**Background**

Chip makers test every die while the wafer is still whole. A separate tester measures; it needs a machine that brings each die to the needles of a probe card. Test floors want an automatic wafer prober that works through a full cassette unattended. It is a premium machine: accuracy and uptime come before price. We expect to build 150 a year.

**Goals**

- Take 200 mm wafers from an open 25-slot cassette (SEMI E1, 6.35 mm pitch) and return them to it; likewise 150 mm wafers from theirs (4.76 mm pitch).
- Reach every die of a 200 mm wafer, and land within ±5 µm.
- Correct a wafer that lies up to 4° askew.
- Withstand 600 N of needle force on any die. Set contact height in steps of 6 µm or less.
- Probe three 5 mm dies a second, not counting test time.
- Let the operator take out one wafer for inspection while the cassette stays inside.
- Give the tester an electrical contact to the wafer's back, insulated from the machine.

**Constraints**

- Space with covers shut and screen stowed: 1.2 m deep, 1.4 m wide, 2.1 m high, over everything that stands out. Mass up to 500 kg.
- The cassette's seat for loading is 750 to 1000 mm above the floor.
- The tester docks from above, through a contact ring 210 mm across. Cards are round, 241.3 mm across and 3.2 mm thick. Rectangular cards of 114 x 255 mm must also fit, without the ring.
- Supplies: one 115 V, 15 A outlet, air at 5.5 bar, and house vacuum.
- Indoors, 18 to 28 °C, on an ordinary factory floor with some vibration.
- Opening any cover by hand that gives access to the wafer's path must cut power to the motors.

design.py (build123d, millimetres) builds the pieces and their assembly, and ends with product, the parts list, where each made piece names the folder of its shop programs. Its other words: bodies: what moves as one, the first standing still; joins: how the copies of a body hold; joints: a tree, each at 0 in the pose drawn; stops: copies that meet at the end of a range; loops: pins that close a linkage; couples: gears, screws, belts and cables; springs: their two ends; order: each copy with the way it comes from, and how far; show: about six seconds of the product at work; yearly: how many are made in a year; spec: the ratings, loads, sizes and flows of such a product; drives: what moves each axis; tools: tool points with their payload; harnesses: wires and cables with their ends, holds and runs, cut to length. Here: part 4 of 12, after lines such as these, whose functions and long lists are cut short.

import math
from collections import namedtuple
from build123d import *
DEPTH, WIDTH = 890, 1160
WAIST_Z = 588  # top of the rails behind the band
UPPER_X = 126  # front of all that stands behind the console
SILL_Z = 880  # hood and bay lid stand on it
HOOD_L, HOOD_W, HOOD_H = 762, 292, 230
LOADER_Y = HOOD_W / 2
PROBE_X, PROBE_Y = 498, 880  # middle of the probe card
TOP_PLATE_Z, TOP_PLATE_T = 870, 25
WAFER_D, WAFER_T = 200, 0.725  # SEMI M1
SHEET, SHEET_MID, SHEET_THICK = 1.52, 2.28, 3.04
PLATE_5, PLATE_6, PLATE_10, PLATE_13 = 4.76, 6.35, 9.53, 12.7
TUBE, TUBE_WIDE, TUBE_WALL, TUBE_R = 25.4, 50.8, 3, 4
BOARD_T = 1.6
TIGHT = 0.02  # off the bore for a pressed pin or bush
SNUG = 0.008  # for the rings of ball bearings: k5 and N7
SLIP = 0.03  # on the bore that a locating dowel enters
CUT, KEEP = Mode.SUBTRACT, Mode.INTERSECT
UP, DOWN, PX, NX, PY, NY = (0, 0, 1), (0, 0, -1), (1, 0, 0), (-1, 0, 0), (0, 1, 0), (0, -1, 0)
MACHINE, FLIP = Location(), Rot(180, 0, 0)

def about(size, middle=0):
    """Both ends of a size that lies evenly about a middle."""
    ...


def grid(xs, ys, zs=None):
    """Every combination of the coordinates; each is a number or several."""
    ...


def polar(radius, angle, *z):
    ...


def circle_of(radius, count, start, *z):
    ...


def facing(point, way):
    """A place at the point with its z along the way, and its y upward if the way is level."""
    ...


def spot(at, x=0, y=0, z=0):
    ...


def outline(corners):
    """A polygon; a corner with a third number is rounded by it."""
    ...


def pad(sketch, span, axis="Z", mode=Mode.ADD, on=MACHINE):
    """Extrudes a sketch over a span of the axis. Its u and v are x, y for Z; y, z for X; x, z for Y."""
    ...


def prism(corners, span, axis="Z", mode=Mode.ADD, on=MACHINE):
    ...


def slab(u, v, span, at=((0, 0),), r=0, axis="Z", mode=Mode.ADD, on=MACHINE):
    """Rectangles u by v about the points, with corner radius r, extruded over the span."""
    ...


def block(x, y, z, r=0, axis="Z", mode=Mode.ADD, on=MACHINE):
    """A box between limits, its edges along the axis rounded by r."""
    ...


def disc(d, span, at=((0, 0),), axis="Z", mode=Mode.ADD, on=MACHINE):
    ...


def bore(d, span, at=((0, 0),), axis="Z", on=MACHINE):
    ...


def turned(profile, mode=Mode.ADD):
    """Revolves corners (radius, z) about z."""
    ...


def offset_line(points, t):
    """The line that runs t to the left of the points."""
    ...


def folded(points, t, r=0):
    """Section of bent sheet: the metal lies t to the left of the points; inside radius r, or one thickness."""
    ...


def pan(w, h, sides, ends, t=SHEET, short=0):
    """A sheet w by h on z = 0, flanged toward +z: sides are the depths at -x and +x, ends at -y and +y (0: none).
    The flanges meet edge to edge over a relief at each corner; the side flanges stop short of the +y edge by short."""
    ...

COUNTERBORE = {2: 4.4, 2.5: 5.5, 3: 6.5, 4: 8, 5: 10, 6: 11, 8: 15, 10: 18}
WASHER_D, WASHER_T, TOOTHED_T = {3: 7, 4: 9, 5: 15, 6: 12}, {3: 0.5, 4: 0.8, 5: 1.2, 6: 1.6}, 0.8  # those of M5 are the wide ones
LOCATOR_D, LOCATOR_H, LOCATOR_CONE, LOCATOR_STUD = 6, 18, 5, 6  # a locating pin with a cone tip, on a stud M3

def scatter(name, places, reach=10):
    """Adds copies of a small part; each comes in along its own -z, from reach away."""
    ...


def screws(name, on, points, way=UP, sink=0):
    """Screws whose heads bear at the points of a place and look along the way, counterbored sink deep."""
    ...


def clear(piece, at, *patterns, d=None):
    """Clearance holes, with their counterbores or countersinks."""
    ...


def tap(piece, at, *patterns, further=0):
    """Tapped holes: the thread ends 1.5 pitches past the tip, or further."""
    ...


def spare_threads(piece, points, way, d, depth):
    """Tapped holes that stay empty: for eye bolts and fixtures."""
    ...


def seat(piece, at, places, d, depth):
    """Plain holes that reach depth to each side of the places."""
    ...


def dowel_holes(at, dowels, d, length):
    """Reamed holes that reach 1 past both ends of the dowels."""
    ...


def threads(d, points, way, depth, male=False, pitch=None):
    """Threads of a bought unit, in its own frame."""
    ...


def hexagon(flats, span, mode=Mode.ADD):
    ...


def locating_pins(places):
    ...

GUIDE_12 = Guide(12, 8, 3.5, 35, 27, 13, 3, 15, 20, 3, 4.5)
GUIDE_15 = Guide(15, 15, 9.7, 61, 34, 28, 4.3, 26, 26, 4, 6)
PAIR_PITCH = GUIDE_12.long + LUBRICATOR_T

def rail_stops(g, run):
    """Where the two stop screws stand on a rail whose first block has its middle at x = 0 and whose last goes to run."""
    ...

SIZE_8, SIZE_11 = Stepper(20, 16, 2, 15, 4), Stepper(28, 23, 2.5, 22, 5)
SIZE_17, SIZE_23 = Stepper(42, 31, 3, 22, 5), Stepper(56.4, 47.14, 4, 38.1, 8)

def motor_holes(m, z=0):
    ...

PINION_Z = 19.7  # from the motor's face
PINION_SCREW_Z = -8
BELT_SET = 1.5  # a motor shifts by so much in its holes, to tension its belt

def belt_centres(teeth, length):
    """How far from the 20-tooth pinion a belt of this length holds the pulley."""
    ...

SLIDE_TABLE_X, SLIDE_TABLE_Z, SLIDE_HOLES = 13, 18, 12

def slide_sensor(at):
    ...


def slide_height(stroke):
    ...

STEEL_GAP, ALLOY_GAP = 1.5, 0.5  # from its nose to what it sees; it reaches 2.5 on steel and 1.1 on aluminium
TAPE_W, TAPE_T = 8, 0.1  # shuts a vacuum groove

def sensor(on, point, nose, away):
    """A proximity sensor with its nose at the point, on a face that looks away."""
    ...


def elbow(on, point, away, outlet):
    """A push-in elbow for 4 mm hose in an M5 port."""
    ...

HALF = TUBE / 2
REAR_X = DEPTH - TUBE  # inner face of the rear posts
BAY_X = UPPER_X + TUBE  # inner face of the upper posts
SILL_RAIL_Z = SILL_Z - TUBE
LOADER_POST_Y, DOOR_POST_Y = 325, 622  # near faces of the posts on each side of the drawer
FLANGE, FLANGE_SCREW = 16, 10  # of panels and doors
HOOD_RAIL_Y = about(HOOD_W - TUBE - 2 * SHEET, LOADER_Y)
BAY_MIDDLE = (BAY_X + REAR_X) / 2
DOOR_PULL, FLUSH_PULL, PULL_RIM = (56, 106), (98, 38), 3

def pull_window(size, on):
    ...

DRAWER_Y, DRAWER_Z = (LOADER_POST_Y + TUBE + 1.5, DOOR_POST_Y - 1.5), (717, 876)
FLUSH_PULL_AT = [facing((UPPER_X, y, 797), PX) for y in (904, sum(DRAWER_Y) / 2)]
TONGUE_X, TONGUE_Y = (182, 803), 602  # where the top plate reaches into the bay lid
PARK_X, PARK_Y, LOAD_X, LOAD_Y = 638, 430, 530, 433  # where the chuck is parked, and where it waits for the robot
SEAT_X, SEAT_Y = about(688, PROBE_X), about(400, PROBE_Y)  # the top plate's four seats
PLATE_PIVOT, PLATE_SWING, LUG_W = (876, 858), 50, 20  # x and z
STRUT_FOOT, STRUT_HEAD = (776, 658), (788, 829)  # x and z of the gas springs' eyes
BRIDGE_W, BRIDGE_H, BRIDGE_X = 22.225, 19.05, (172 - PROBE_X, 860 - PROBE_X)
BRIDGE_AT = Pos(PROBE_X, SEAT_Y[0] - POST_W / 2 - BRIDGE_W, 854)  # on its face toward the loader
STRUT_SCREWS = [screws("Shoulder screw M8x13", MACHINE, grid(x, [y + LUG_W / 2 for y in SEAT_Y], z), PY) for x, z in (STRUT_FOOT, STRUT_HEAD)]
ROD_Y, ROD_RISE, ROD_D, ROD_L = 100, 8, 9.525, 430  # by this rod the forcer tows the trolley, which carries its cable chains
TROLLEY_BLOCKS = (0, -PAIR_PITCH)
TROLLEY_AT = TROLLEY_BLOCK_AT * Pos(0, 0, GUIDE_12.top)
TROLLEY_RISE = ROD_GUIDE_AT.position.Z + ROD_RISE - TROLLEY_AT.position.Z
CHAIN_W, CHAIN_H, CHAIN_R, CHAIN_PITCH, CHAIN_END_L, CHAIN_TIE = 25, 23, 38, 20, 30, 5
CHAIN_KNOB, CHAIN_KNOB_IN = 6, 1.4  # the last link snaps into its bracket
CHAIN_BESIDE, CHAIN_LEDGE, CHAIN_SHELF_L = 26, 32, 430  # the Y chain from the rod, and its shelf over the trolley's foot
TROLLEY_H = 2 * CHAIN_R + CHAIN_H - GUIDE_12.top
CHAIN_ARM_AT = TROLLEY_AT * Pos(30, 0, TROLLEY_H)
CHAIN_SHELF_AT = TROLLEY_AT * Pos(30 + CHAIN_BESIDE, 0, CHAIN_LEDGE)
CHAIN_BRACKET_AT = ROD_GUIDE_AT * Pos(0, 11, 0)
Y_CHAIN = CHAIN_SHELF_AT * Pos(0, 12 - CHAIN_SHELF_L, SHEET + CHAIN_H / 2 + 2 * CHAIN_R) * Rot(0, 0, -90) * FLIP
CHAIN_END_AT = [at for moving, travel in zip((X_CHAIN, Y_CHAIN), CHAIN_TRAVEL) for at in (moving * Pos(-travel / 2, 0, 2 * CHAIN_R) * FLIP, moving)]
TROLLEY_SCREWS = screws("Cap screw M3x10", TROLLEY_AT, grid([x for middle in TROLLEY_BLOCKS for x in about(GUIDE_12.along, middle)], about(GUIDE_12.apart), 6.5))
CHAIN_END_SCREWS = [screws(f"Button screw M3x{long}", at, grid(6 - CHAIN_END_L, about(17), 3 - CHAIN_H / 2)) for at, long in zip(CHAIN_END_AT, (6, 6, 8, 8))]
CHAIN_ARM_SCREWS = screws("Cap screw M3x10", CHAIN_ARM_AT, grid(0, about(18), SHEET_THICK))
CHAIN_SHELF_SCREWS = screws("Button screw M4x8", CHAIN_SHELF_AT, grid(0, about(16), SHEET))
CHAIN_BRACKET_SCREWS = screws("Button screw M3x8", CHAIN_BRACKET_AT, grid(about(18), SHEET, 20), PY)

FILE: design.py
def make_cable_trolley():
    heel = TROLLEY_BLOCKS[1] - 13
    with BuildPart() as p:
        prism([(heel, 0), (39, 0), (69, CHAIN_LEDGE - 12), (69, CHAIN_LEDGE), (39, CHAIN_LEDGE, 6), (39, TROLLEY_H), (21, TROLLEY_H), (21, 6.5, 6), (heel, 6.5)], about(GUIDE_12.across), "Y")
        bore(9.55, about(GUIDE_12.across), [(30, TROLLEY_RISE)], "Y")
        bore(4, (TROLLEY_RISE, TROLLEY_H), [(30, 0)])  # M4
        clear(p, TROLLEY_AT, TROLLEY_SCREWS)
        tap(p, TROLLEY_AT, CHAIN_ARM_SCREWS, CHAIN_SHELF_SCREWS)
    return p.part


def make_chain_arm():
    with BuildPart() as p:
        prism([(9, -13.5, 3), (9, 40, 3), (-55, 40, 3), (-55, 16, 3), (-9, -13.5, 3)], (0, SHEET_THICK))
        bore(6, (0, SHEET_THICK))  # over the rod's set screw
        clear(p, CHAIN_ARM_AT, CHAIN_ARM_SCREWS)
        tap(p, CHAIN_ARM_AT, CHAIN_END_SCREWS[1])
    return p.part


def make_chain_shelf():
    with BuildPart() as p:
        prism(folded([(-CHAIN_W / 2, 0), (CHAIN_W / 2 + 4, 0), (CHAIN_W / 2 + 4, CHAIN_H)], SHEET), (-CHAIN_SHELF_L, GUIDE_12.across / 2), "Y")
        block((-CHAIN_W, -9), (-16, 16), (0, SHEET), r=1.5, mode=CUT)
        clear(p, CHAIN_SHELF_AT, CHAIN_SHELF_SCREWS, CHAIN_END_SCREWS[2])
    return p.part


def make_chain_bracket():
    x, y, z = spot(CHAIN_BRACKET_AT.inverse() * Y_CHAIN, z=-CHAIN_H / 2 - SHEET)
    with BuildPart() as p:
        prism(folded([(y + CHAIN_W / 2, z), (0, z), (0, 14)], SHEET), (-15, x), "X")
        clear(p, CHAIN_BRACKET_AT, CHAIN_BRACKET_SCREWS, CHAIN_END_SCREWS[3])
    return p.part


def make_energy_chain(travel):
    bend, fixed = CHAIN_PITCH / 2, -travel / 2
    links = [Pos(x, z) for start, z in ((0, 0), (fixed, 2 * CHAIN_R)) for x in range(round(bend) - 5, round(start), -CHAIN_PITCH)]
    links += [Pos(bend, CHAIN_R) * Rot(0, 0, turn) * Pos(0, -CHAIN_R) for turn in range(30, 180, 30)]
    with BuildPart() as p:
        far, inner = bend + CHAIN_R + CHAIN_H / 2, CHAIN_R - CHAIN_H / 2 - 0.1
        low, high = about(2 * CHAIN_R + CHAIN_H, CHAIN_R)
        for y in about(CHAIN_W - 4):
            prism(folded([(0, low), (far, low), (far, high), (fixed, high)], CHAIN_H, inner), about(3, y), "Y")  # the links' cheeks
            disc(CHAIN_KNOB, about(3, y), [(fixed - CHAIN_KNOB_IN, 2 * CHAIN_R)], "Y")
        with BuildSketch(Plane.XZ):
            with Locations(*links), Locations(*grid(0, about(CHAIN_H - 3))):
                Rectangle(7, 2)
        extrude(amount=CHAIN_W / 2 - 2, both=True)
    return p.part


def make_chain_end():
    with BuildPart() as p:
        prism([(0, -CHAIN_H / 2), (0, CHAIN_H / 2, 6), (-10, CHAIN_H / 2), (-18, 3 - CHAIN_H / 2), (-CHAIN_END_L, 3 - CHAIN_H / 2), (-CHAIN_END_L, -CHAIN_H / 2)], about(CHAIN_W - 1), "Y")
        block((-CHAIN_END_L, 0), about(CHAIN_W - 7), (3 - CHAIN_H / 2, CHAIN_H), mode=CUT)
        block(about(4, -CHAIN_TIE), about(CHAIN_W), (-CHAIN_H / 2, 1.3 - CHAIN_H / 2), mode=CUT)  # for the tie
        bore(CHAIN_KNOB, about(CHAIN_W), [(-CHAIN_KNOB_IN, 0)], "Y")
        slab(4, 2, about(CHAIN_H), grid(-CHAIN_TIE, about(13)), mode=CUT)
        clear(p, CHAIN_END_AT[0], CHAIN_END_SCREWS[0])
    return p.part


def make_cable_rod():
    with BuildPart() as p:
        disc(ROD_D, (0, ROD_L))
        chamfer(p.edges().filter_by(GeomType.CIRCLE), 0.5)
    return p.part


# ---------------------------------------------------------------- top plate and tester interface

TOP_PLATE_AT = Pos(PROBE_X, PROBE_Y, TOP_PLATE_Z + TOP_PLATE_T)  # on top, at the probe centre
PLATE_X, PLATE_Y, PLATE_EDGE_R = (UPPER_X - PROBE_X, 380), (-230, WIDTH - PROBE_Y), 2
CHANGER_WINDOW = grid(-38, (246, 180), 6) + grid(38, (180, 246), 6)  # for a card changer's latch
POCKET_D, POCKET_DEEP, SEAT_T = 50, 14, PLATE_5
SEATS = [(x - PROBE_X, y - PROBE_Y) for x, y in grid(SEAT_X, SEAT_Y)]
SEAT_AT = [TOP_PLATE_AT * Pos(*s, -POCKET_DEEP) * Rot(0, 0, -55) for s in SEATS]
RING_D, RING_T, RING_SPIGOT, RING_DROP, RING_SCREW_R = 384, 7, 300, 46, 164
RING_DISH_R, RING_DISH_Z = 150, RING_T - 0.5
RING_HOLE_R, RING_JACK_ANGLES, RING_SPARE_ANGLES = 161, (40, 140, 220, 320), (77, 103, 257, 283)
RING_GUIDES, RING_BUSH = [polar(RING_HOLE_R, a) for a in (60, 246)], (12, 14, 0, 5)  # the test head's guide pins go in one way round only
TOWER_FLANGE_D, POGO_D, POGO_BORE, POGO_TOP = 256, 210, 130, 11
# Eight fields of spring pins stand in three groups, each behind a key slot and a blank. Their widths are in degrees.
POGO_GROUPS, POGO_START, POGO_SLOT, POGO_BLANK, POGO_FIELD = (3, 3, 2), 48, 10, 10, 37.5
POGO_SLOTS = [POGO_START + k * (POGO_SLOT + POGO_BLANK) + sum(POGO_GROUPS[:k]) * POGO_FIELD for k in range(len(POGO_GROUPS))]
POGO_FIELDS = [slot + POGO_SLOT / 2 + POGO_BLANK + (k + 0.5) * POGO_FIELD for slot, count in zip(POGO_SLOTS, POGO_GROUPS) for k in range(count)]
POGO_BAND, POGO_CIRCLES, POGO_ROWS, POGO_ROW = (69, 102), range(73, 99, 5), 10, 3.5
POGO_PIN_D, POGO_PIN_H, POGO_PLATE_T = 2.6, 3.5, 0.8
CARD_D, CARD_T, NEEDLE_DROP = 241.3, 3.2, 10  # a 9.5 inch round card, under the whole pogo ring
EDGE_CARD_W, EDGE_CARD_L = 114, 255  # the holder also takes a 4.5 inch card, which is used without the tower
HOLDER_T, HOLDER_R, CARD_R = 7, 139, 113  # and the circles of the holder's and the card's screws and dowels
CARD_KEYS = (0, 170)  # the dowels stand unevenly, so that holder and card fit one way only
CARD_AT = TOP_PLATE_AT * Pos(0, 0, -RING_DROP)  # its top face
DOCK_T, DOCK_R, DOCK_EDGE_R, DOCK_X = 18, 243, 3, (-330, 328)
DOCK_SEAM = [(-110, 138), (-345, 283)]
LATCH_AT = [TOP_PLATE_AT * Rot(0, 0, angle) * Pos(298, 0, 0) for angle in (173, 30, -30)]
LATCH_PIN_Z = 9.5  # the test head's hooks go under it
LUG_AT = [Pos(PLATE_PIVOT[0], y, PLATE_PIVOT[1]) for y in SEAT_Y]
FIXTURE_HOLES = grid(-361, (-172, -154, 154, 172)) + [(196, -123)]
INDEX_AT = Rot(0, 0, -19)  # a pocket in the ring and a slot in the plate show the test head its way round
RING_KEY_R, RING_KEY_W, RING_KEY_DEEP = 144, 16, 4
INDEX_SLOT, INDEX_SLOT_DEEP = [(*spot(INDEX_AT, x, y)[:2], 2) for x, y in grid(208, about(5)) + grid(248, about(5)[::-1])], 5
EDGE_BAR_AT, EDGE_BLOCK_AT = TOP_PLATE_AT * Pos(-208, -262, 0), TOP_PLATE_AT * Pos(8, -240, 0)

LOCK_SCREWS = screws("Cap screw M8x25", TOP_PLATE_AT, [(*s, SEAT_T - POCKET_DEEP) for s in SEATS[:2]])
LUG_SCREWS = screws("Cap screw M8x25", TOP_PLATE_AT, [(x - back, y, SEAT_T - POCKET_DEEP) for x, y in SEATS[2:] for back in (0, 42)], sink=10)
SEAT_SCREWS = [screws("Button screw M3x10", at, grid(about(32), 0, SEAT_T)) for at in SEAT_AT]
FIXTURE_SCREWS = screws("Cap screw M5x10", TOP_PLATE_AT, [(*h, -6) for h in FIXTURE_HOLES], sink=6)
RING_SCREWS = screws("Button screw M4x10", TOP_PLATE_AT, [at for k, at in enumerate(circle_of(RING_SCREW_R, 16, 0, RING_T - 2.5)) if k not in (4, 11)], sink=2.5)
RING_JACKS = screws("Set screw M4x6", TOP_PLATE_AT, [polar(RING_HOLE_R, a, 6) for a in RING_JACK_ANGLES])  # they push against the screws beside them, and level the card to the chuck
TOWER_FLANGE_SCREWS = screws("Cap screw M3x10", TOP_PLATE_AT, circle_of(120, 4, 45, RING_DISH_Z - 3.5), sink=3.5)
HOLDER_SCREWS = screws("Countersunk screw M4x12", CARD_AT, [polar(HOLDER_R, a, -HOLDER_T) for a in (55, 125, 235, 305)], DOWN)
HOLDER_DOWELS = scatter("Dowel 4x12", [CARD_AT * Pos(*polar(HOLDER_R, a, 7)) * FLIP for a in CARD_KEYS], 15)
CARD_DOWELS = scatter("Dowel 4x12", [CARD_AT * Pos(*polar(CARD_R, a, -HOLDER_T)) for a in CARD_KEYS], 15)
CARD_SCREWS = screws("Sems screw M3x8", CARD_AT, circle_of(CARD_R, 4, 45, WASHER_T[3]))
FRONT_DOCK_SCREWS = screws("Cap screw M5x20", TOP_PLATE_AT, [(*at, DOCK_T - 8) for at in ((-235, 134), (-316, 76), (-250, -58), (-314, -150))], sink=8)
REAR_DOCK_SCREWS = screws("Cap screw M5x20", TOP_PLATE_AT, [(*at, DOCK_T - 8) for at in ((-296, 269), (-178, 210), (178, 210), (296, 262), (311, 47), (260, -70))], sink=8)
LATCH_SCREWS = [screws("Cap screw M3x10", at, grid(about(36), 0, 4), sink=12) for at in LATCH_AT]
LATCH_PINS = [scatter("Dowel 6x20", [at * facing((0, -10, LATCH_PIN_Z), PY)], 22) for at in LATCH_AT]
EDGE_BAR_SCREWS = screws("Cap screw M3x10", EDGE_BAR_AT, grid(about(174), 0, 4), sink=4)
EDGE_BLOCK_SCREWS = screws("Cap screw M3x10", EDGE_BLOCK_AT, grid(about(22), 0, 4), sink=8)

def top_plate_outline():
    (front, rear), (near, far) = PLATE_X, PLATE_Y
    (start, end), tongue = [x - PROBE_X for x in TONGUE_X], TONGUE_Y - PROBE_Y
    return [(front, near, 5), (start, near, 6), (start, tongue, 4), (end, tongue, 4), (end, near, 6), (rear, near, 8), (rear, far, 8), (front, far, 12)]


def make_top_plate():
    through = (-TOP_PLATE_T, 0)
    with BuildPart() as p:
        prism(top_plate_outline(), through)
        fillet(p.edges().group_by(Axis.Z)[-1], PLATE_EDGE_R)
        bore(RING_SPIGOT, through)
        bore(POCKET_D, (-POCKET_DEEP, 0), SEATS)
        bore(52, (-12, 0), grid(about(300), -184))  # finger wells beside the ring
        prism(CHANGER_WINDOW, through, mode=CUT)
        prism(INDEX_SLOT, (-INDEX_SLOT_DEEP, 0), mode=CUT)
        spare_threads(p, grid(-344, about(242), 0) + grid((-358, 364), about(52), 0) + [(-354, 266, 0)], UP, 5, 9)  # for fixtures
        bore(COUNTERBORE[5], (-FIXTURE_SCREWS.sink, 0), FIXTURE_HOLES)
        clear(p, TOP_PLATE_AT, LOCK_SCREWS, LUG_SCREWS)
        tap(p, TOP_PLATE_AT, *SEAT_SCREWS, FIXTURE_SCREWS, RING_SCREWS, FRONT_DOCK_SCREWS, REAR_DOCK_SCREWS, *LATCH_SCREWS, EDGE_BAR_SCREWS, EDGE_BLOCK_SCREWS, EARTH_STUDS["top plate"])
    return p.part


def make_seat_plate():
    with BuildPart() as p:
        prism([(-28, 0, 6), (0, -17, 12), (28, 0, 6), (0, 17, 12)], (0, SEAT_T))
        clear(p, SEAT_AT[0], LOCK_SCREWS, SEAT_SCREWS[0])
    return p.part


def make_hinge_lug():
    top, (x, z) = TOP_PLATE_Z - PLATE_PIVOT[1], (eye - pivot for eye, pivot in zip(STRUT_HEAD, PLATE_PIVOT))
    with BuildPart() as p:
        prism([(x - 12, top), (x - 12, z - 12, 10), (x + 8, z - 12, 10), (x + 26, -12, 6), (10, -12, 10), (10, top, 10)], about(LUG_W), "Y")
        bore(8.03, about(LUG_W), axis="Y")
        tap(p, LUG_AT, LUG_SCREWS, STRUT_SCREWS[1])
    return p.part


def ring_profile():
    """The ring's outside from the top down, and its inside from the bottom up."""
    spigot, recess = RING_SPIGOT / 2 - 0.05, TOWER_FLANGE_D / 2 + 0.1
    return ([(RING_D / 2 - 1, RING_T), (RING_D / 2, RING_T - 1), (RING_D / 2, 0), (spigot, 0), (spigot, 1 - RING_DROP), (spigot - 1, -RING_DROP)],
            [(recess, -RING_DROP), (recess, -12), (POGO_D / 2 + 1, -12), (POGO_D / 2 + 1, -1), (recess, -1),
             (recess, RING_DISH_Z), (RING_DISH_R, RING_DISH_Z), (RING_DISH_R, RING_T)])


def make_ring_insert():
    outside, inside = ring_profile()
    with BuildPart() as p:
        turned(outside + inside)
        bore(RING_BUSH[1] - TIGHT, (0, RING_T), RING_GUIDES)
        slab(RING_KEY_W, RING_KEY_W, (RING_T - RING_KEY_DEEP, RING_T), [(RING_KEY_R, 0)], r=2.5, mode=CUT, on=INDEX_AT)
        spare_threads(p, [polar(RING_HOLE_R, a, RING_T) for a in RING_SPARE_ANGLES] + circle_of(175, 2, 0, RING_T), UP, 4, RING_T)  # for docking hardware
        seat(p, TOP_PLATE_AT, RING_JACKS.places, RING_JACKS.d, RING_T)
        clear(p, TOP_PLATE_AT, RING_SCREWS)
        dowel_holes(TOP_PLATE_AT, HOLDER_DOWELS, 4 - TIGHT, 12)
        tap(p, TOP_PLATE_AT, TOWER_FLANGE_SCREWS, HOLDER_SCREWS)
    return p.part


def make_pogo_flange():
    through = (-1, RING_DISH_Z)
    with BuildPart() as p:
        disc(TOWER_FLANGE_D, through)
        bore(POGO_D, through)
        bore(3, through, [polar(114, a) for a in (82, 101, 210, 218)])  # for the tool that lifts the tower out
        clear(p, TOP_PLATE_AT, TOWER_FLANGE_SCREWS)
    return p.part


def pogo_sector(wide):
    """A length of the band in which the pins stand, so many degrees wide."""
    with BuildSketch() as sketch:
        add(outline([(0, 0), *(polar(POGO_D, a) for a in about(wide))]))
        Circle(POGO_BAND[1], mode=KEEP)
        Circle(POGO_BAND[0], mode=CUT)
    return sketch.sketch


def make_pogo_tower():
    ledge = 6 - RING_DROP
    with BuildPart() as p:
        disc(POGO_D, (-RING_DROP, POGO_TOP))
        bore(POGO_BORE, (ledge, POGO_TOP))
        bore(POGO_BORE - 8, (-RING_DROP, ledge))
        for slot in POGO_SLOTS:
            block((0, POGO_D), about(12), (RING_DISH_Z, POGO_TOP), mode=CUT, on=Rot(0, 0, slot))
            block((0, POGO_BORE / 2 + 3), about(12), (ledge, POGO_TOP), mode=CUT, on=Rot(0, 0, slot))
            pad(pogo_sector(POGO_BLANK), (POGO_TOP, POGO_TOP + 2), on=Rot(0, 0, slot + (POGO_SLOT + POGO_BLANK + 1) / 2))
        for field in POGO_FIELDS:
            block((POGO_BAND[1] + 1, POGO_D), about(8), (RING_DISH_Z, POGO_TOP), mode=CUT, on=Rot(0, 0, field))  # to lever its block out
    return p.part


def make_pogo_block():
    """Sixty spring pins in radial rows."""
    rows = [(k - (POGO_ROWS - 1) / 2) * POGO_ROW for k in range(POGO_ROWS)]
    with BuildPart() as p:
        pad(pogo_sector(POGO_ROWS * POGO_ROW), (POGO_TOP, POGO_TOP + POGO_PLATE_T))
        disc(POGO_PIN_D, (POGO_TOP, POGO_TOP + POGO_PIN_H), [polar(r, a) for r, a in grid(POGO_CIRCLES, rows)])
    return p.part


def make_card_holder():
    with BuildPart() as p:
        disc(RING_SPIGOT - 2, (-HOLDER_T, 0))
        bore(CARD_D + 0.7, (-CARD_T, 0))
        slab(EDGE_CARD_W + 0.4, EDGE_CARD_L + 0.4, (-CARD_T, 0), r=3, mode=CUT)
        bore(POGO_BORE, (-HOLDER_T, 0))  # the rest backs the card against the pogo pins
        hole, slot = (Rot(0, 0, angle) * Pos(HOLDER_R, 0, 0) for angle in CARD_KEYS)
        bore(4 + SLIP, (-HOLDER_T, 0), on=hole)
        slab(7, 4 + SLIP, (-HOLDER_T, 0), r=1.7, mode=CUT, on=slot)
        dowel_holes(CARD_AT, CARD_DOWELS, 4 - TIGHT, 12)
        clear(p, CARD_AT, HOLDER_SCREWS)
        tap(p, CARD_AT, CARD_SCREWS)
    return p.part


def make_probe_card():
    with BuildPart() as p:
        disc(CARD_D, (-CARD_T, 0))
        dowel_holes(CARD_AT, CARD_DOWELS, 4 + SLIP, 12)
        clear(p, CARD_AT, CARD_SCREWS)
        disc(40, (-6, -CARD_T))
        bore(26, (-6, 0))
        for k in range(12):
            prism([(15, -5.6), (3, -8), (3, -NEEDLE_DROP), (3.4, -8.4), (15, -6.2)], about(0.4), "Y", on=Rot(0, 0, 30 * k))
    return p.part


def dock_cover(side, fixings):
    """The docking cover on one side of its seam: -1 in front, 1 behind."""
    (front, rear), far = DOCK_X, PLATE_Y[1]
    inner, outer = offset_line(DOCK_SEAM, -0.5 * side)
    with BuildPart() as p:
        prism([(front, -168, 10), (-192, -168, 12), (-192, 0), (180, 0), (180, -186, 10), (rear, -186, 10), (rear, far, 12), (front, far, 12)], (0, DOCK_T))
        bore(2 * DOCK_R, (0, DOCK_T))
        fillet(p.edges().group_by(Axis.Z)[-1], DOCK_EDGE_R)
        rest = [(-400, 400), (400, 400), (400, -300)] if side > 0 else [(-400, -300)]
        prism([(0, -300), (0, 0), inner, outer, *rest], (0, DOCK_T), mode=KEEP)
        bore(POCKET_D, (0, DOCK_T), SEATS[2:])
        for at in LATCH_AT:
            slab(54, 32, (0, DOCK_T), r=4, mode=CUT, on=TOP_PLATE_AT.inverse() * at)
        clear(p, TOP_PLATE_AT, fixings)
    return p.part


def make_front_dock_cover():
    return dock_cover(-1, FRONT_DOCK_SCREWS)


def make_rear_dock_cover():
    return dock_cover(1, REAR_DOCK_SCREWS)


def make_dock_latch():
    with BuildPart() as p:
        slab(46, 22, (0, 15), r=2)
        slab(46, 13, (4, 15), mode=CUT)
        bore(6 - TIGHT, about(22), [(0, LATCH_PIN_Z)], "Y")
        clear(p, LATCH_AT[0], LATCH_SCREWS[0])
    return p.part


def make_edge_bar():
    with BuildPart() as p:
        slab(190, 12.7, (0, 7.94), r=2)
        clear(p, EDGE_BAR_AT, EDGE_BAR_SCREWS)
    return p.part


def make_edge_block():
    with BuildPart() as p:
        slab(38, 22, (0, 12), r=2)
        clear(p, EDGE_BLOCK_AT, EDGE_BLOCK_SCREWS)
    return p.part


# ---------------------------------------------------------------- inspection drawer and buffer arm

DRAWER_TRAVEL = 355
DRAWER_FRONT_AT = facing((UPPER_X, sum(DRAWER_Y) / 2, sum(DRAWER_Z) / 2), PX)
DRAWER_TRAY_W, DRAWER_TRAY_T, DRAWER_TRAY_L = 224, 10, 242
DRAWER_WRAP, DRAWER_RIB_END, DRAWER_RIB_W, DRAWER_RIB_H = 18, 50, 10, 13  # the pocket's horns and the edge that takes the rail, past the wafer's centre
DRAWER_TRAY_AT = Pos(372, 468, 843)  # under the wafer's centre
DRAWER_BAR_AT = Pos(UPPER_X + SHEET, DRAWER_TRAY_AT.position.Y, DRAWER_TRAY_AT.position.Z + DRAWER_TRAY_T)
DRAWER_BAR_H, DRAWER_BAR_R = DRAWER_Z[1] - SHEET - DRAWER_BAR_AT.position.Z, 2
DRAWER_RAIL_AT = DRAWER_TRAY_AT * Pos(-190, DRAWER_TRAY_W / 2, DRAWER_RIB_H - 4) * Rot(-90, 0, 0)
DRAWER_BLOCKS, DRAWER_RAIL_HOLES = (0, PAIR_PITCH), (60, 135, 210, 235)
DRAWER_RUN = DRAWER_TRAVEL + DRAWER_BLOCKS[1]
DRAWER_BLOCK_AT = [DRAWER_RAIL_AT * Pos(x, 0, 0) for x in DRAWER_BLOCKS]
DRAWER_BRACKET_AT = Pos(BAY_X, *spot(DRAWER_RAIL_AT, 0, 0, GUIDE_12.top)[1:])
DRAWER_BRACKET_T, DRAWER_BRACKET_FOOT, DRAWER_BRACKET_H = 6.5, 12, 42
DRIP_SHIELD_AT = BRIDGE_AT * Pos(0, 0, -BRIDGE_H / 2)  # between the drawer's rail and the wafers that pass under it
DRIP_SHIELD_X, DRIP_SHIELD_Y, DRIP_SHIELD_T, DRIP_SHIELD_ARMS = (-255, 106), (-54, -38), 1.21, (-218, -88, 98)
SLIDE_COVER_AT = DRAWER_BRACKET_AT * Pos(0, 0, DRAWER_BRACKET_H / 2)
BUFFER_AT = Pos(633, 482, SILL_RAIL_Z)  # over the wafer's centre
BUFFER_L, BUFFER_EDGES, BUFFER_NECK, BUFFER_TIP_D, BUFFER_DROP = 190, (-21, 15), -6, 30, 3  # the lift pins pass beside its neck
BUFFER_BOSS, BUFFER_PORT, BUFFER_ROOT = 134, 146, 158

BUFFER_ELBOW = elbow(BUFFER_AT, (BUFFER_PORT, 0, 0), UP, NY)
DRAWER_RAIL_SCREWS = screws("Cap screw M3x10", DRAWER_RAIL_AT, grid(DRAWER_RAIL_HOLES, 0, GUIDE_12.seat))
DRAWER_STOPS = screws("Cap screw M3x6", DRAWER_RAIL_AT, rail_stops(GUIDE_12, DRAWER_RUN))
DRAWER_BLOCK_SCREWS = [screws("Cap screw M3x10", at, grid(about(GUIDE_12.along), about(GUIDE_12.apart), GUIDE_12.top + DRAWER_BRACKET_T)) for at in DRAWER_BLOCK_AT]
DRAWER_SWITCH = sensor(DRAWER_BRACKET_AT, (SHEET + STEEL_GAP - TUBE, DRAWER_BRACKET_T / 2, -DRAWER_BRACKET_H / 2), NX, DOWN)
DRAWER_BRACKET_SCREWS = screws("Cap screw M5x25", MACHINE, grid(BAY_X + DRAWER_BRACKET_FOOT, DOOR_POST_Y + HALF, about(28, DRAWER_BRACKET_AT.position.Z)), PX)
DRIP_SHIELD_SCREWS = screws("Button screw M3x6", DRIP_SHIELD_AT, grid(DRIP_SHIELD_ARMS, BRIDGE_W / 2, -DRIP_SHIELD_T), DOWN)
DRAWER_BAR_SCREWS = screws("Cap screw M4x16", DRAWER_BAR_AT, grid(12, about(100), -DRAWER_TRAY_T), DOWN)
DRAWER_TOP_SCREWS = screws("Button screw M4x8", DRAWER_BAR_AT, grid(FLANGE_SCREW - SHEET, about(190), DRAWER_BAR_H + SHEET))
DRAWER_FACE_SCREW = screws("Button screw M4x8", DRAWER_BAR_AT, [(-SHEET, -70, 12)], NX)
BUFFER_SCREWS = screws("Cap screw M4x16", MACHINE, grid(DEPTH - HALF, about(28, BUFFER_AT.position.Y - 4), SILL_RAIL_Z - PLATE_6), DOWN)
BUFFER_ARM_SCREWS = screws("Cap screw M3x12", BUFFER_AT, grid((BUFFER_ROOT + 8, BUFFER_L - 8), 0, -PLATE_13), DOWN)
SLIDE_COVER_SCREWS = screws("Button screw M3x6", SLIDE_COVER_AT, grid((50, 76), DRAWER_BRACKET_T / 2, SHEET))


def make_drawer_front():
    with BuildPart() as p:
        pan(DRAWER_Y[1] - DRAWER_Y[0], DRAWER_Z[1] - DRAWER_Z[0], (FLANGE, FLANGE), (FLANGE, FLANGE))
        pull_window(FLUSH_PULL, DRAWER_FRONT_AT.inverse() * FLUSH_PULL_AT[1])
        clear(p, DRAWER_FRONT_AT, DRAWER_TOP_SCREWS, DRAWER_FACE_SCREW)
    return p.part


def make_drawer_bar():
    with BuildPart() as p:
        block((0, 19), about(210), (0, DRAWER_BAR_H), r=3)
        fillet(p.edges().group_by(Axis.Z)[-1], DRAWER_BAR_R)
        tap(p, DRAWER_BAR_AT, DRAWER_BAR_SCREWS, DRAWER_TOP_SCREWS, DRAWER_FACE_SCREW)
    return p.part


def make_drawer_tray():
    near, far = about(DRAWER_TRAY_W)
    rib = far - DRAWER_RIB_W
    with BuildPart() as p:
        prism([(-DRAWER_TRAY_L, near, 3), (DRAWER_WRAP, near, 3), (DRAWER_WRAP, rib, 6), (DRAWER_RIB_END, rib, 3), (DRAWER_RIB_END, far, 3), (-DRAWER_TRAY_L, far, 3)], (0, DRAWER_TRAY_T))
        block((27 - DRAWER_TRAY_L, DRAWER_RIB_END), (rib, far), (0, DRAWER_RIB_H), r=3)
        for step, d in enumerate((WAFER_D + 1, 162, 151, 128)):  # wafer pockets 200 and 150, each with a relief
            bore(d, (DRAWER_TRAY_T - 1.5 - step, DRAWER_TRAY_T))
        block((-52, 120), about(104), (0, DRAWER_TRAY_T), r=51.9, mode=CUT)
        with BuildSketch() as windows:
            with Locations(*grid(-121, about(102))):
                Rectangle(162, 88)
            Circle(112, mode=CUT)
            fillet(windows.vertices(), 7)
        extrude(amount=DRAWER_TRAY_T, mode=CUT)
        clear(p, DRAWER_TRAY_AT, DRAWER_BAR_SCREWS)
        tap(p, DRAWER_TRAY_AT, DRAWER_RAIL_SCREWS)
    return p.part


def make_drawer_bracket():
    reach, t, foot = DOOR_POST_Y + TUBE - 2 - DRAWER_BRACKET_AT.position.Y, DRAWER_BRACKET_T, DRAWER_BRACKET_FOOT
    with BuildPart() as p:
        prism([(-8, 0), (82, 0), (82, t), (foot, t, 6), (foot, reach), (0, reach), (0, t, 6), (-8, t)], about(DRAWER_BRACKET_H))
        clear(p, DRAWER_BRACKET_AT, DRAWER_BRACKET_SCREWS, *DRAWER_BLOCK_SCREWS)
        tap(p, DRAWER_BRACKET_AT, DRAWER_SWITCH.screw, SLIDE_COVER_SCREWS)
    return p.part


def make_slide_cover():
    """It lies over the drawer's rail and blocks."""
    with BuildPart() as p:
        block((14, 162), (-GUIDE_12.top, DRAWER_BRACKET_T + 1), (0, SHEET), r=1)
        clear(p, SLIDE_COVER_AT, SLIDE_COVER_SCREWS)
    return p.part


def make_drip_shield():
    through = (-DRIP_SHIELD_T, 0)
    with BuildPart() as p:
        block(DRIP_SHIELD_X, DRIP_SHIELD_Y, through, r=2)
        for x in DRIP_SHIELD_ARMS:
            block(about(12, x), (DRIP_SHIELD_Y[0], BRIDGE_W - 2), through, r=2)
        clear(p, DRIP_SHIELD_AT, DRIP_SHIELD_SCREWS)
    return p.part


def make_buffer_arm():
    near, far = BUFFER_EDGES
    with BuildPart() as p:
        with BuildSketch() as plan:
            add(outline([(0, BUFFER_NECK), (42, BUFFER_NECK, 5), (54, near, 3), (BUFFER_L - 20, near, 5), (BUFFER_L, -9, 3), (BUFFER_L, 9, 3), (BUFFER_L - 12, far, 5), (0, far)]))
            Circle(BUFFER_TIP_D / 2)
            fillet(plan.vertices().sort_by_distance((BUFFER_TIP_D / 2, BUFFER_NECK, 0))[0], 4.5)
        extrude(amount=-PLATE_6)
        with BuildSketch():
            Rectangle(3 * BUFFER_L, 3 * BUFFER_TIP_D)
            with Locations((BUFFER_BOSS, 0)):
                RectangleRounded(BUFFER_L - BUFFER_BOSS - 2, 14, 3, align=(Align.MIN, Align.CENTER), mode=CUT)
        extrude(amount=-BUFFER_DROP, mode=CUT)
        bore(16, (-BUFFER_DROP - 0.3, 0))  # vacuum pad
        bore(1.5, (-PLATE_6, 0))
        block((-1.2, BUFFER_PORT), about(2.4), (-PLATE_6, 1.2 - PLATE_6), r=1.19, mode=CUT)
        tap(p, BUFFER_AT, BUFFER_ELBOW, BUFFER_ARM_SCREWS, further=2)
    return p.part


def make_buffer_bracket():
    """It hangs under the rear sill and carries the arm on its nose."""
    rear, step = DEPTH - 2 - BUFFER_AT.position.X, BUFFER_L + 1
    with BuildPart() as p:
        prism([(BUFFER_ROOT, -9, 3), (step, -9, 10), (step + 26, -25, 5), (rear, -25, 3), (rear, 17, 3), (step + 26, 17, 5), (step, 9, 10), (BUFFER_ROOT, 9, 3)], (-PLATE_13, 0))
        block((0, step), about(60), (-PLATE_6, 0), mode=CUT)
        block((step + 12, rear), about(60), (-PLATE_13, -PLATE_6), mode=CUT)
        clear(p, BUFFER_AT, BUFFER_SCREWS, BUFFER_ARM_SCREWS)
    return p.part


# ---------------------------------------------------------------- loader: elevator, robot, prealigner

CASSETTE_X, ROBOT_X, PREALIGNER_X = 262, LOAD_X, 770
DECK_AT = Pos(BAY_MIDDLE, LOADER_Y, WAIST_Z)
DECK_TOP = WAIST_Z + PLATE_13
ELEVATOR_TRAVEL, ELEVATOR_LEAD = (-200, 25), 4
ELEVATOR_RUN = ELEVATOR_TRAVEL[1] - ELEVATOR_TRAVEL[0]
PLATFORM_T, PLATFORM_W, PLATFORM_L = 12, 230, 208
PLATFORM_CHANNEL, PLATFORM_FLOOR = 108, 4
PLATFORM_TERRACES, TERRACE_STEP = (204, 186, 168, 144, 126), 0.7  # smaller cassettes stand between their edges
PLATFORM_AT = Pos(CASSETTE_X, LOADER_Y, 859)  # on top; raised for loading
MAST_DROP, LIFT_T, LIFT_H = 345, 25, 60  # platform to the middle of the carriage
LIFT_AT = PLATFORM_AT * Pos(HALF, 0, -MAST_DROP)  # on the mast's rear face
ELEVATOR_BLOCK_AT = LIFT_AT * Pos(LIFT_T + GUIDE_15.top, 0, 0) * Rot(0, -90, 0)
ELEVATOR_RAIL_AT = ELEVATOR_BLOCK_AT * Pos(ELEVATOR_TRAVEL[0], 0, 0)
ELEVATOR_RAIL_HOLES = (-3, 57, 117, 237)
COLUMN_L, COLUMN_Y = 335, (-30, 90)
COLUMN_AT = Pos(ELEVATOR_BLOCK_AT.position.X, LOADER_Y, WAIST_Z)
ELEVATOR_SCREW_X, ELEVATOR_SCREW_Y = -32, 56  # from the column's face and the rail
ELEVATOR_MOTOR_AT = COLUMN_AT * Pos(ELEVATOR_SCREW_X, ELEVATOR_SCREW_Y, -COLUMN_L)
ELEVATOR_MOUNT_T = 16
ELEVATOR_NUT_AT = Pos(*spot(ELEVATOR_MOTOR_AT)[:2], LIFT_AT.position.Z - LIFT_H / 2 + 35)
ELEVATOR_NUT_HOLES = grid(0, about(29), 0)
ELEVATOR_NUT_THREADS = threads(4, ELEVATOR_NUT_HOLES, DOWN, 5)
ELEVATOR_SCREW_L = COLUMN_L + PLATE_13 - 7  # up to its bearing in the deck
ELEVATOR_BEARING_AT = ELEVATOR_MOTOR_AT * Pos(0, 0, ELEVATOR_SCREW_L)
CLIP_Z, CLIP_GROOVE, CLIP_T = ELEVATOR_SCREW_L + 7, 6, 0.7  # DIN 6799, over the bearing
ELEVATOR_SCREW_STEPS = (12, ELEVATOR_SCREW_L), (8 + SNUG, CLIP_Z), (CLIP_GROOVE, CLIP_Z + CLIP_T + 0.04), (8, CLIP_Z + 2.5)
CASSETTE_W, CASSETTE_H, SLOT_PITCH, FIRST_SLOT, SLOT_H = 233, 203, 6.35, 25.4, 1.8  # SEMI E1, 200 mm
H_BAR = (24, 0)  # it locates the cassette in the platform's groove
CASSETTE_SIDE, CASSETTE_FLANGE, CASSETTE_PLAY = 107, (84, 92), 0.25
# Cone-tipped pins lead the cassette's sides and flanges in. Turned round, it lands with its flanges on the first pair.
CASSETTE_GUIDES = grid((-38, *about(CASSETTE_FLANGE[1] - CASSETTE_FLANGE[0] + LOCATOR_D + 2 * CASSETTE_PLAY, sum(CASSETTE_FLANGE) / 2)), about(2 * (CASSETTE_SIDE + CASSETTE_PLAY) + LOCATOR_D))
# Two beams look up from the deck through the platform: at the seated cassette, and for a wafer that stands out of it.
BEAMS, BEAM_HOLE_D = (-60, WAFER_D / 2 + 3), 12
BEAM_SENSOR_AT = [Pos(CASSETTE_X + x, LOADER_Y, DECK_TOP) for x in BEAMS]
CASSETTE_WAFER_AT = [PLATFORM_AT * Pos(0, 0, FIRST_SLOT - SLOT_H / 2 + k * SLOT_PITCH) for k in range(1, 25)]

ROBOT_TURN, REACH, REACH_LEAD = (-90, 90), 229, 10  # from the prealigner round to the cassette
REACH_OUT = 50
REACH_TRAVEL = (-REACH_OUT, REACH - REACH_OUT)
PEDESTAL_AT = Pos(ROBOT_X, LOADER_Y, DECK_TOP)
BED_Z, BED_T, ROBOT_HUB_H = 805, PLATE_10, 15
PEDESTAL_H = BED_Z - BED_T - ROBOT_HUB_H - DECK_TOP
ROBOT = Pos(ROBOT_X, LOADER_Y, BED_Z) * Rot(0, 0, 90)  # on the bed; x is the way of the reach
ROBOT_SHAFT_AT, ROBOT_SHAFT_D, ROBOT_BORE = ROBOT * Pos(0, 0, -BED_T), 25, (18, 16)
SHAFT_BUSH_AT = ROBOT * Pos(0, 0, -50)  # it grips the lines that come up the shaft
ROBOT_SEAT_END = -ROBOT_HUB_H - 8  # the upper bearing is pressed on; the lower one slides, and the pulley's hub sets it
TURN_BELT_L, TURN_MOTOR_GRIP = 272, 7.5
TURN_CENTRES = belt_centres(80, TURN_BELT_L)
TURN_MOTOR_AT = PEDESTAL_AT * Pos(TURN_CENTRES, 0, 0) * FLIP
TURN_PULLEY_AT = PEDESTAL_AT * Pos(0, 0, -PINION_Z)
TURN_FLAG, TURN_SPACER_L = (-20, 0, -5), 13  # a steel spacer under the pulley marks the robot's home
TURN_PULLEY_THREAD = threads(4, [(0, -25.4, 0)], PY, 14) + threads(3, [TURN_FLAG], UP, 7)
REACH_RAIL_AT = ROBOT * Pos(-106, 0, 0)
REACH_RAIL_HOLES = (0, 25, 150, 225)
REACH_BLOCK_AT = REACH_RAIL_AT * Pos(REACH_OUT, 0, 0)
REACH_CARRIAGE_AT = REACH_BLOCK_AT * Pos(0, 0, GUIDE_12.top)
REACH_SCREW_Y, REACH_SCREW_Z, REACH_LUG_X = 30, 15, 30
REACH_MOUNT_AT = ROBOT * Pos(-91, REACH_SCREW_Y, 0)
REACH_MOTOR_AT = REACH_MOUNT_AT * facing((0, 0, REACH_SCREW_Z), PX)
REACH_NUT_AT = REACH_BLOCK_AT * facing((REACH_LUG_X, REACH_SCREW_Y, REACH_SCREW_Z), PX)
REACH_CARRIAGE_H, BLADE_T, BLADE_L, FORK_D, FORK_GAP = 18, 2, 168, 84, 52
BLADE_AT = REACH_CARRIAGE_AT * Pos(0, 0, REACH_CARRIAGE_H + TAPE_T)
BLADE_ROOT, BLADE_PORT, BLADE_PAD_R = 11, 24, 34
REACH_MOUNT_H = 36
MAPPER_AT = REACH_MOUNT_AT * Pos(-30, 0, REACH_MOUNT_H)  # every slot passes its beam while the robot has its back to the cassette

PREALIGNER_LIFT, SPIN_MOTOR_L = 10, 38
SPIN_PORT = threads(5, [(0, 0, -SPIN_MOTOR_L)], UP, 5)
SPINDLE_AT = Pos(PREALIGNER_X, LOADER_Y, 808)  # the motor's face
PREALIGNER_SLIDE_AT = SPINDLE_AT * Pos(42, 0, -slide_height(PREALIGNER_LIFT)) * Rot(0, 0, 180)
SPIN_CHUCK_AT = SPINDLE_AT * Pos(0, 0, 11)
STAND_AT = Pos(832, LOADER_Y, DECK_TOP)
STAND_H = PREALIGNER_SLIDE_AT.position.Z - DECK_TOP
SENSOR_POST_AT, SENSOR_POST_H = STAND_AT * Pos(36, 0, STAND_H), 48
EDGE_SENSOR_AT = SENSOR_POST_AT * Pos(0, 0, SENSOR_POST_H)
EDGE_SENSOR_HOLES = grid(0, about(12), 0)
# A bridge of sheet covers the turn motor's lead, under the robot's sweep. It carries the board that feeds and filters the edge sensor.
MOTOR_COVER_L, MOTOR_COVER_W, MOTOR_COVER_H, MOTOR_COVER_FOOT = 64, 140, 116, 18
MOTOR_COVER_AT = Pos(684, 186, DECK_TOP)
EDGE_BOARD_SIZE, EDGE_BOARD_HOLES = (56, 60), [(-23, -25), (23, 25)]
EDGE_BOARD_AT = MOTOR_COVER_AT * Pos(0, -32, MOTOR_COVER_H - SHEET_MID + 8)
# On the far hood rail: the bar that keeps a cassette off the wall as it is lowered, and the terminals at which the hood's wires part from the loom.
GUIDE_BAR_L, GUIDE_BAR_W = 188, 23
GUIDE_BAR_AT = Pos(212, LOADER_Y + CASSETTE_W / 2 + 1.5, SILL_Z)
HOOD_TERMINALS_AT, HOOD_TERMINAL_PITCH, HOOD_TERMINAL_H, HOOD_TERMINAL_ROWS = Pos(545, HOOD_RAIL_Y[1] - 2, SILL_Z), 12, 16, about(9)
# Black linings keep stray light from the beams and the edge sensor.
LINING_T, LINING_Z = 1, (620, SILL_RAIL_Z - 2)
SIDE_LINING_L, SIDE_LINING_AT = 640, facing((BAY_MIDDLE, SHEET, sum(LINING_Z) / 2), PY)
REAR_LINING_L, REAR_LINING_AT = 566, facing((DEPTH, (TUBE_WIDE + DOOR_POST_Y) / 2, sum(LINING_Z) / 2), NX)

DECK_SCREWS = screws("Cap screw M5x25", DECK_AT, grid((-300, -60, 260), about(HOOD_W - TUBE), PLATE_13))
COLUMN_SCREWS = screws("Cap screw M5x25", COLUMN_AT, grid(PLATE_13 / 2, (-18, 30, 78), PLATE_13))
COLUMN_DOWELS = scatter("Dowel 4x12", [COLUMN_AT * Pos(PLATE_13 / 2, y, -7) for y in (-2, 62)], 15)
ELEVATOR_RAIL_SCREWS = screws("Cap screw M4x16", ELEVATOR_RAIL_AT, grid(ELEVATOR_RAIL_HOLES, 0, GUIDE_15.seat))
ELEVATOR_STOPS = screws("Cap screw M3x6", ELEVATOR_RAIL_AT, rail_stops(GUIDE_15, ELEVATOR_RUN))

LIFT_SCREWS = screws("Cap screw M4x20", ELEVATOR_BLOCK_AT, grid(about(GUIDE_15.along), about(GUIDE_15.apart), GUIDE_15.top + 15), sink=10)
MAST_SCREWS = screws("Cap screw M6x35", LIFT_AT, grid(-TUBE, 0, about(44)), NX)
PLATFORM_SCREWS = screws("Countersunk screw M5x16", PLATFORM_AT, grid(0, about(30), -PLATFORM_FLOOR))
CASSETTE_PINS = locating_pins([PLATFORM_AT * Pos(*at, 0) for at in CASSETTE_GUIDES])
CASSETTE_STOPS = screws("Button screw M4x10", PLATFORM_AT, grid(-86, about(sum(PLATFORM_TERRACES[2:4]) / 2), -3 * TERRACE_STEP))  # for the smaller cassettes
GUIDE_BAR_SCREWS = screws("Button screw M4x10", GUIDE_BAR_AT, grid((72, 104, 136, 176), GUIDE_BAR_W - 9, PLATE_5))
GUIDE_PLATE_SCREWS = screws("Button screw M3x6", GUIDE_BAR_AT, grid((8, 48), 7, PLATE_5 + SHEET))
MOTOR_COVER_SCREWS = screws("Button screw M4x10", MOTOR_COVER_AT, grid(0, about(MOTOR_COVER_W + MOTOR_COVER_FOOT + 2), SHEET_MID))
EDGE_STANDOFFS = scatter("Standoff M3x8", [EDGE_BOARD_AT * Pos(*h, -8) for h in EDGE_BOARD_HOLES])
EDGE_BOARD_SCREWS = screws("Cap screw M3x6", EDGE_BOARD_AT, [(*h, BOARD_T) for h in EDGE_BOARD_HOLES])
BEAM_SENSOR_SCREWS = [screws("Cap screw M3x10", at, grid(about(28), 0, 4)) for at in BEAM_SENSOR_AT]
ELEVATOR_MOUNT_SCREWS = screws("Cap screw M5x20", COLUMN_AT, grid(PLATE_13, about(30, ELEVATOR_SCREW_Y), ELEVATOR_MOUNT_T / 2 - COLUMN_L), PX)
ELEVATOR_MOTOR_SCREWS = screws("Cap screw M4x16", ELEVATOR_MOTOR_AT, motor_holes(SIZE_23, 10), sink=6)
ELEVATOR_NUT_SCREWS = screws("Cap screw M4x20", ELEVATOR_NUT_AT * Pos(0, 0, 15), ELEVATOR_NUT_HOLES, sink=10)
PEDESTAL_SCREWS = screws("Cap screw M5x20", PEDESTAL_AT, circle_of(37, 4, 45, 10))
TURN_MOTOR_SCREWS = screws("Sems screw M3x12", TURN_MOTOR_AT, motor_holes(SIZE_17, TURN_MOTOR_GRIP + WASHER_T[3]))
TURN_PINION_SCREW = screws("Set screw M3x5", TURN_MOTOR_AT, [(7.5, 0, PINION_Z + PINION_SCREW_Z)], PX)
TURN_PULLEY_SCREW = screws("Set screw M4x6", TURN_PULLEY_AT, [(0, -18.5, 0)], NY)._replace(length=14)
TURN_FLAG_POST = scatter("Hex spacer", [TURN_PULLEY_AT * facing(TURN_FLAG, DOWN)], 6)
TURN_HOME = sensor(PEDESTAL_AT, (TURN_FLAG[0] - 4, 0, -PLATE_13 - TURN_SPACER_L), PX, DOWN)
TURN_SPACER = scatter("Hex spacer", [TURN_HOME.body.places[0] * Pos(0, 0, -TURN_SPACER_L)], 6)._replace(d=3)
BED_SCREWS = screws("Cap screw M4x12", ROBOT, grid(about(28), about(26), -5), sink=5)
REACH_RAIL_SCREWS = screws("Cap screw M3x10", REACH_RAIL_AT, grid(REACH_RAIL_HOLES, 0, GUIDE_12.seat))
REACH_STOPS = screws("Cap screw M3x6", REACH_RAIL_AT, rail_stops(GUIDE_12, REACH))
REACH_CARRIAGE_SCREWS = screws("Cap screw M3x10", REACH_CARRIAGE_AT, grid(about(GUIDE_12.along), about(GUIDE_12.apart), 6.5), sink=12)
REACH_MOUNT_SCREWS = screws("Cap screw M3x10", REACH_MOUNT_AT, grid((13, 21), 12.5, 4))
REACH_MOTOR_SCREWS = screws("Cap screw M2.5x8", REACH_MOTOR_AT, grid(about(SIZE_11.holes), SIZE_11.holes / 2, 5))
BLADE_SCREWS = screws("Button screw M3x6", BLADE_AT, grid((17, 31), about(14), BLADE_T))
BLADE_ELBOW = elbow(REACH_CARRIAGE_AT, (BLADE_PORT, -14.5, 7), NY, NX)
MAPPER_SCREWS = screws("Cap screw M3x16", MAPPER_AT, grid(24, about(19), 10))
ELEVATOR_HOME = sensor(ELEVATOR_BLOCK_AT, (ELEVATOR_TRAVEL[1] + 20, GUIDE_15.across / 2 + 1, 0), NY, UP)
SPIN_ELBOW = elbow(SPINDLE_AT, (0, 0, -SPIN_MOTOR_L), DOWN, PY)
STAND_SCREWS = screws("Cap screw M5x12", STAND_AT, grid((-22, 18), 0, PLATE_5))
PREALIGNER_SLIDE_SCREWS = screws("Cap screw M4x12", PREALIGNER_SLIDE_AT, grid(0, about(SLIDE_HOLES), -PLATE_5), DOWN)
PREALIGNER_SENSOR = slide_sensor(PREALIGNER_SLIDE_AT)
SPINDLE_SHELF_SCREWS = screws("Cap screw M3x12", PREALIGNER_SLIDE_AT, grid(SLIDE_TABLE_X, about(SLIDE_HOLES), slide_height(PREALIGNER_LIFT) + PLATE_6))
SPINDLE_SCREWS = screws("Cap screw M3x10", SPINDLE_AT, motor_holes(SIZE_17, PLATE_6))
SPIN_CHUCK_SCREW = screws("Set screw M3x6", SPIN_CHUCK_AT, [(-8.5, 0, 4)], NX)
SENSOR_SCREWS = screws("Cap screw M4x60", SENSOR_POST_AT * Pos(0, 0, -PLATE_5), EDGE_SENSOR_HOLES, DOWN)


def make_loader_deck():
    through = (0, PLATE_13)
    with BuildPart() as p:
        slab(REAR_X - BAY_X - 4, HOOD_W - 6, through, r=6)
        slab(40, 66, through, [(CASSETTE_X - BAY_MIDDLE, 0)], r=6, mode=CUT)
        slab(70, 40, through, [(200, 70), (220, -95)], r=12, mode=CUT)  # cables and hoses
        seat(p, DECK_AT, [PEDESTAL_AT], 34, 15)
        seat(p, DECK_AT, [TURN_MOTOR_AT], SIZE_17.pilot + BELT_SET, 15)
        clear(p, DECK_AT, TURN_MOTOR_SCREWS, d=TURN_MOTOR_SCREWS.d + BELT_SET)
        bore(7 + BELT_SET, (TURN_MOTOR_GRIP, PLATE_13), [hole[:2] for hole in motor_holes(SIZE_17)], on=DECK_AT.inverse() * TURN_MOTOR_AT)
        seat(p, DECK_AT, [ELEVATOR_BEARING_AT], 19, 15)
        bore(22 - SNUG, (0, 7), on=DECK_AT.inverse() * ELEVATOR_BEARING_AT)  # 608 bearing
        dowel_holes(DECK_AT, COLUMN_DOWELS, 4 + SLIP, 24)
        clear(p, DECK_AT, DECK_SCREWS, COLUMN_SCREWS)
        tap(p, DECK_AT, PEDESTAL_SCREWS, STAND_SCREWS, TURN_SPACER, *BEAM_SENSOR_SCREWS, MOTOR_COVER_SCREWS, further=6)
    return p.part


def make_retaining_clip():
    with BuildPart() as p:
        disc(12, (0, CLIP_T))
        bore(CLIP_GROOVE, (0, CLIP_T))
        prism([(0, -2.63), (2, -2.63), (6, -4), (6, 4), (2, 2.63), (0, 2.63)], (0, CLIP_T), mode=CUT)
        bore(3, (0, CLIP_T), [polar(CLIP_GROOVE / 2, angle) for angle in about(250)])
    return p.part


def make_hex_spacer(length, tapped):
    with BuildPart() as p:
        hexagon(5.5, (0, length))
        disc(3, (-6, 0))
        bore(3, (length - tapped, length))
    return p.part
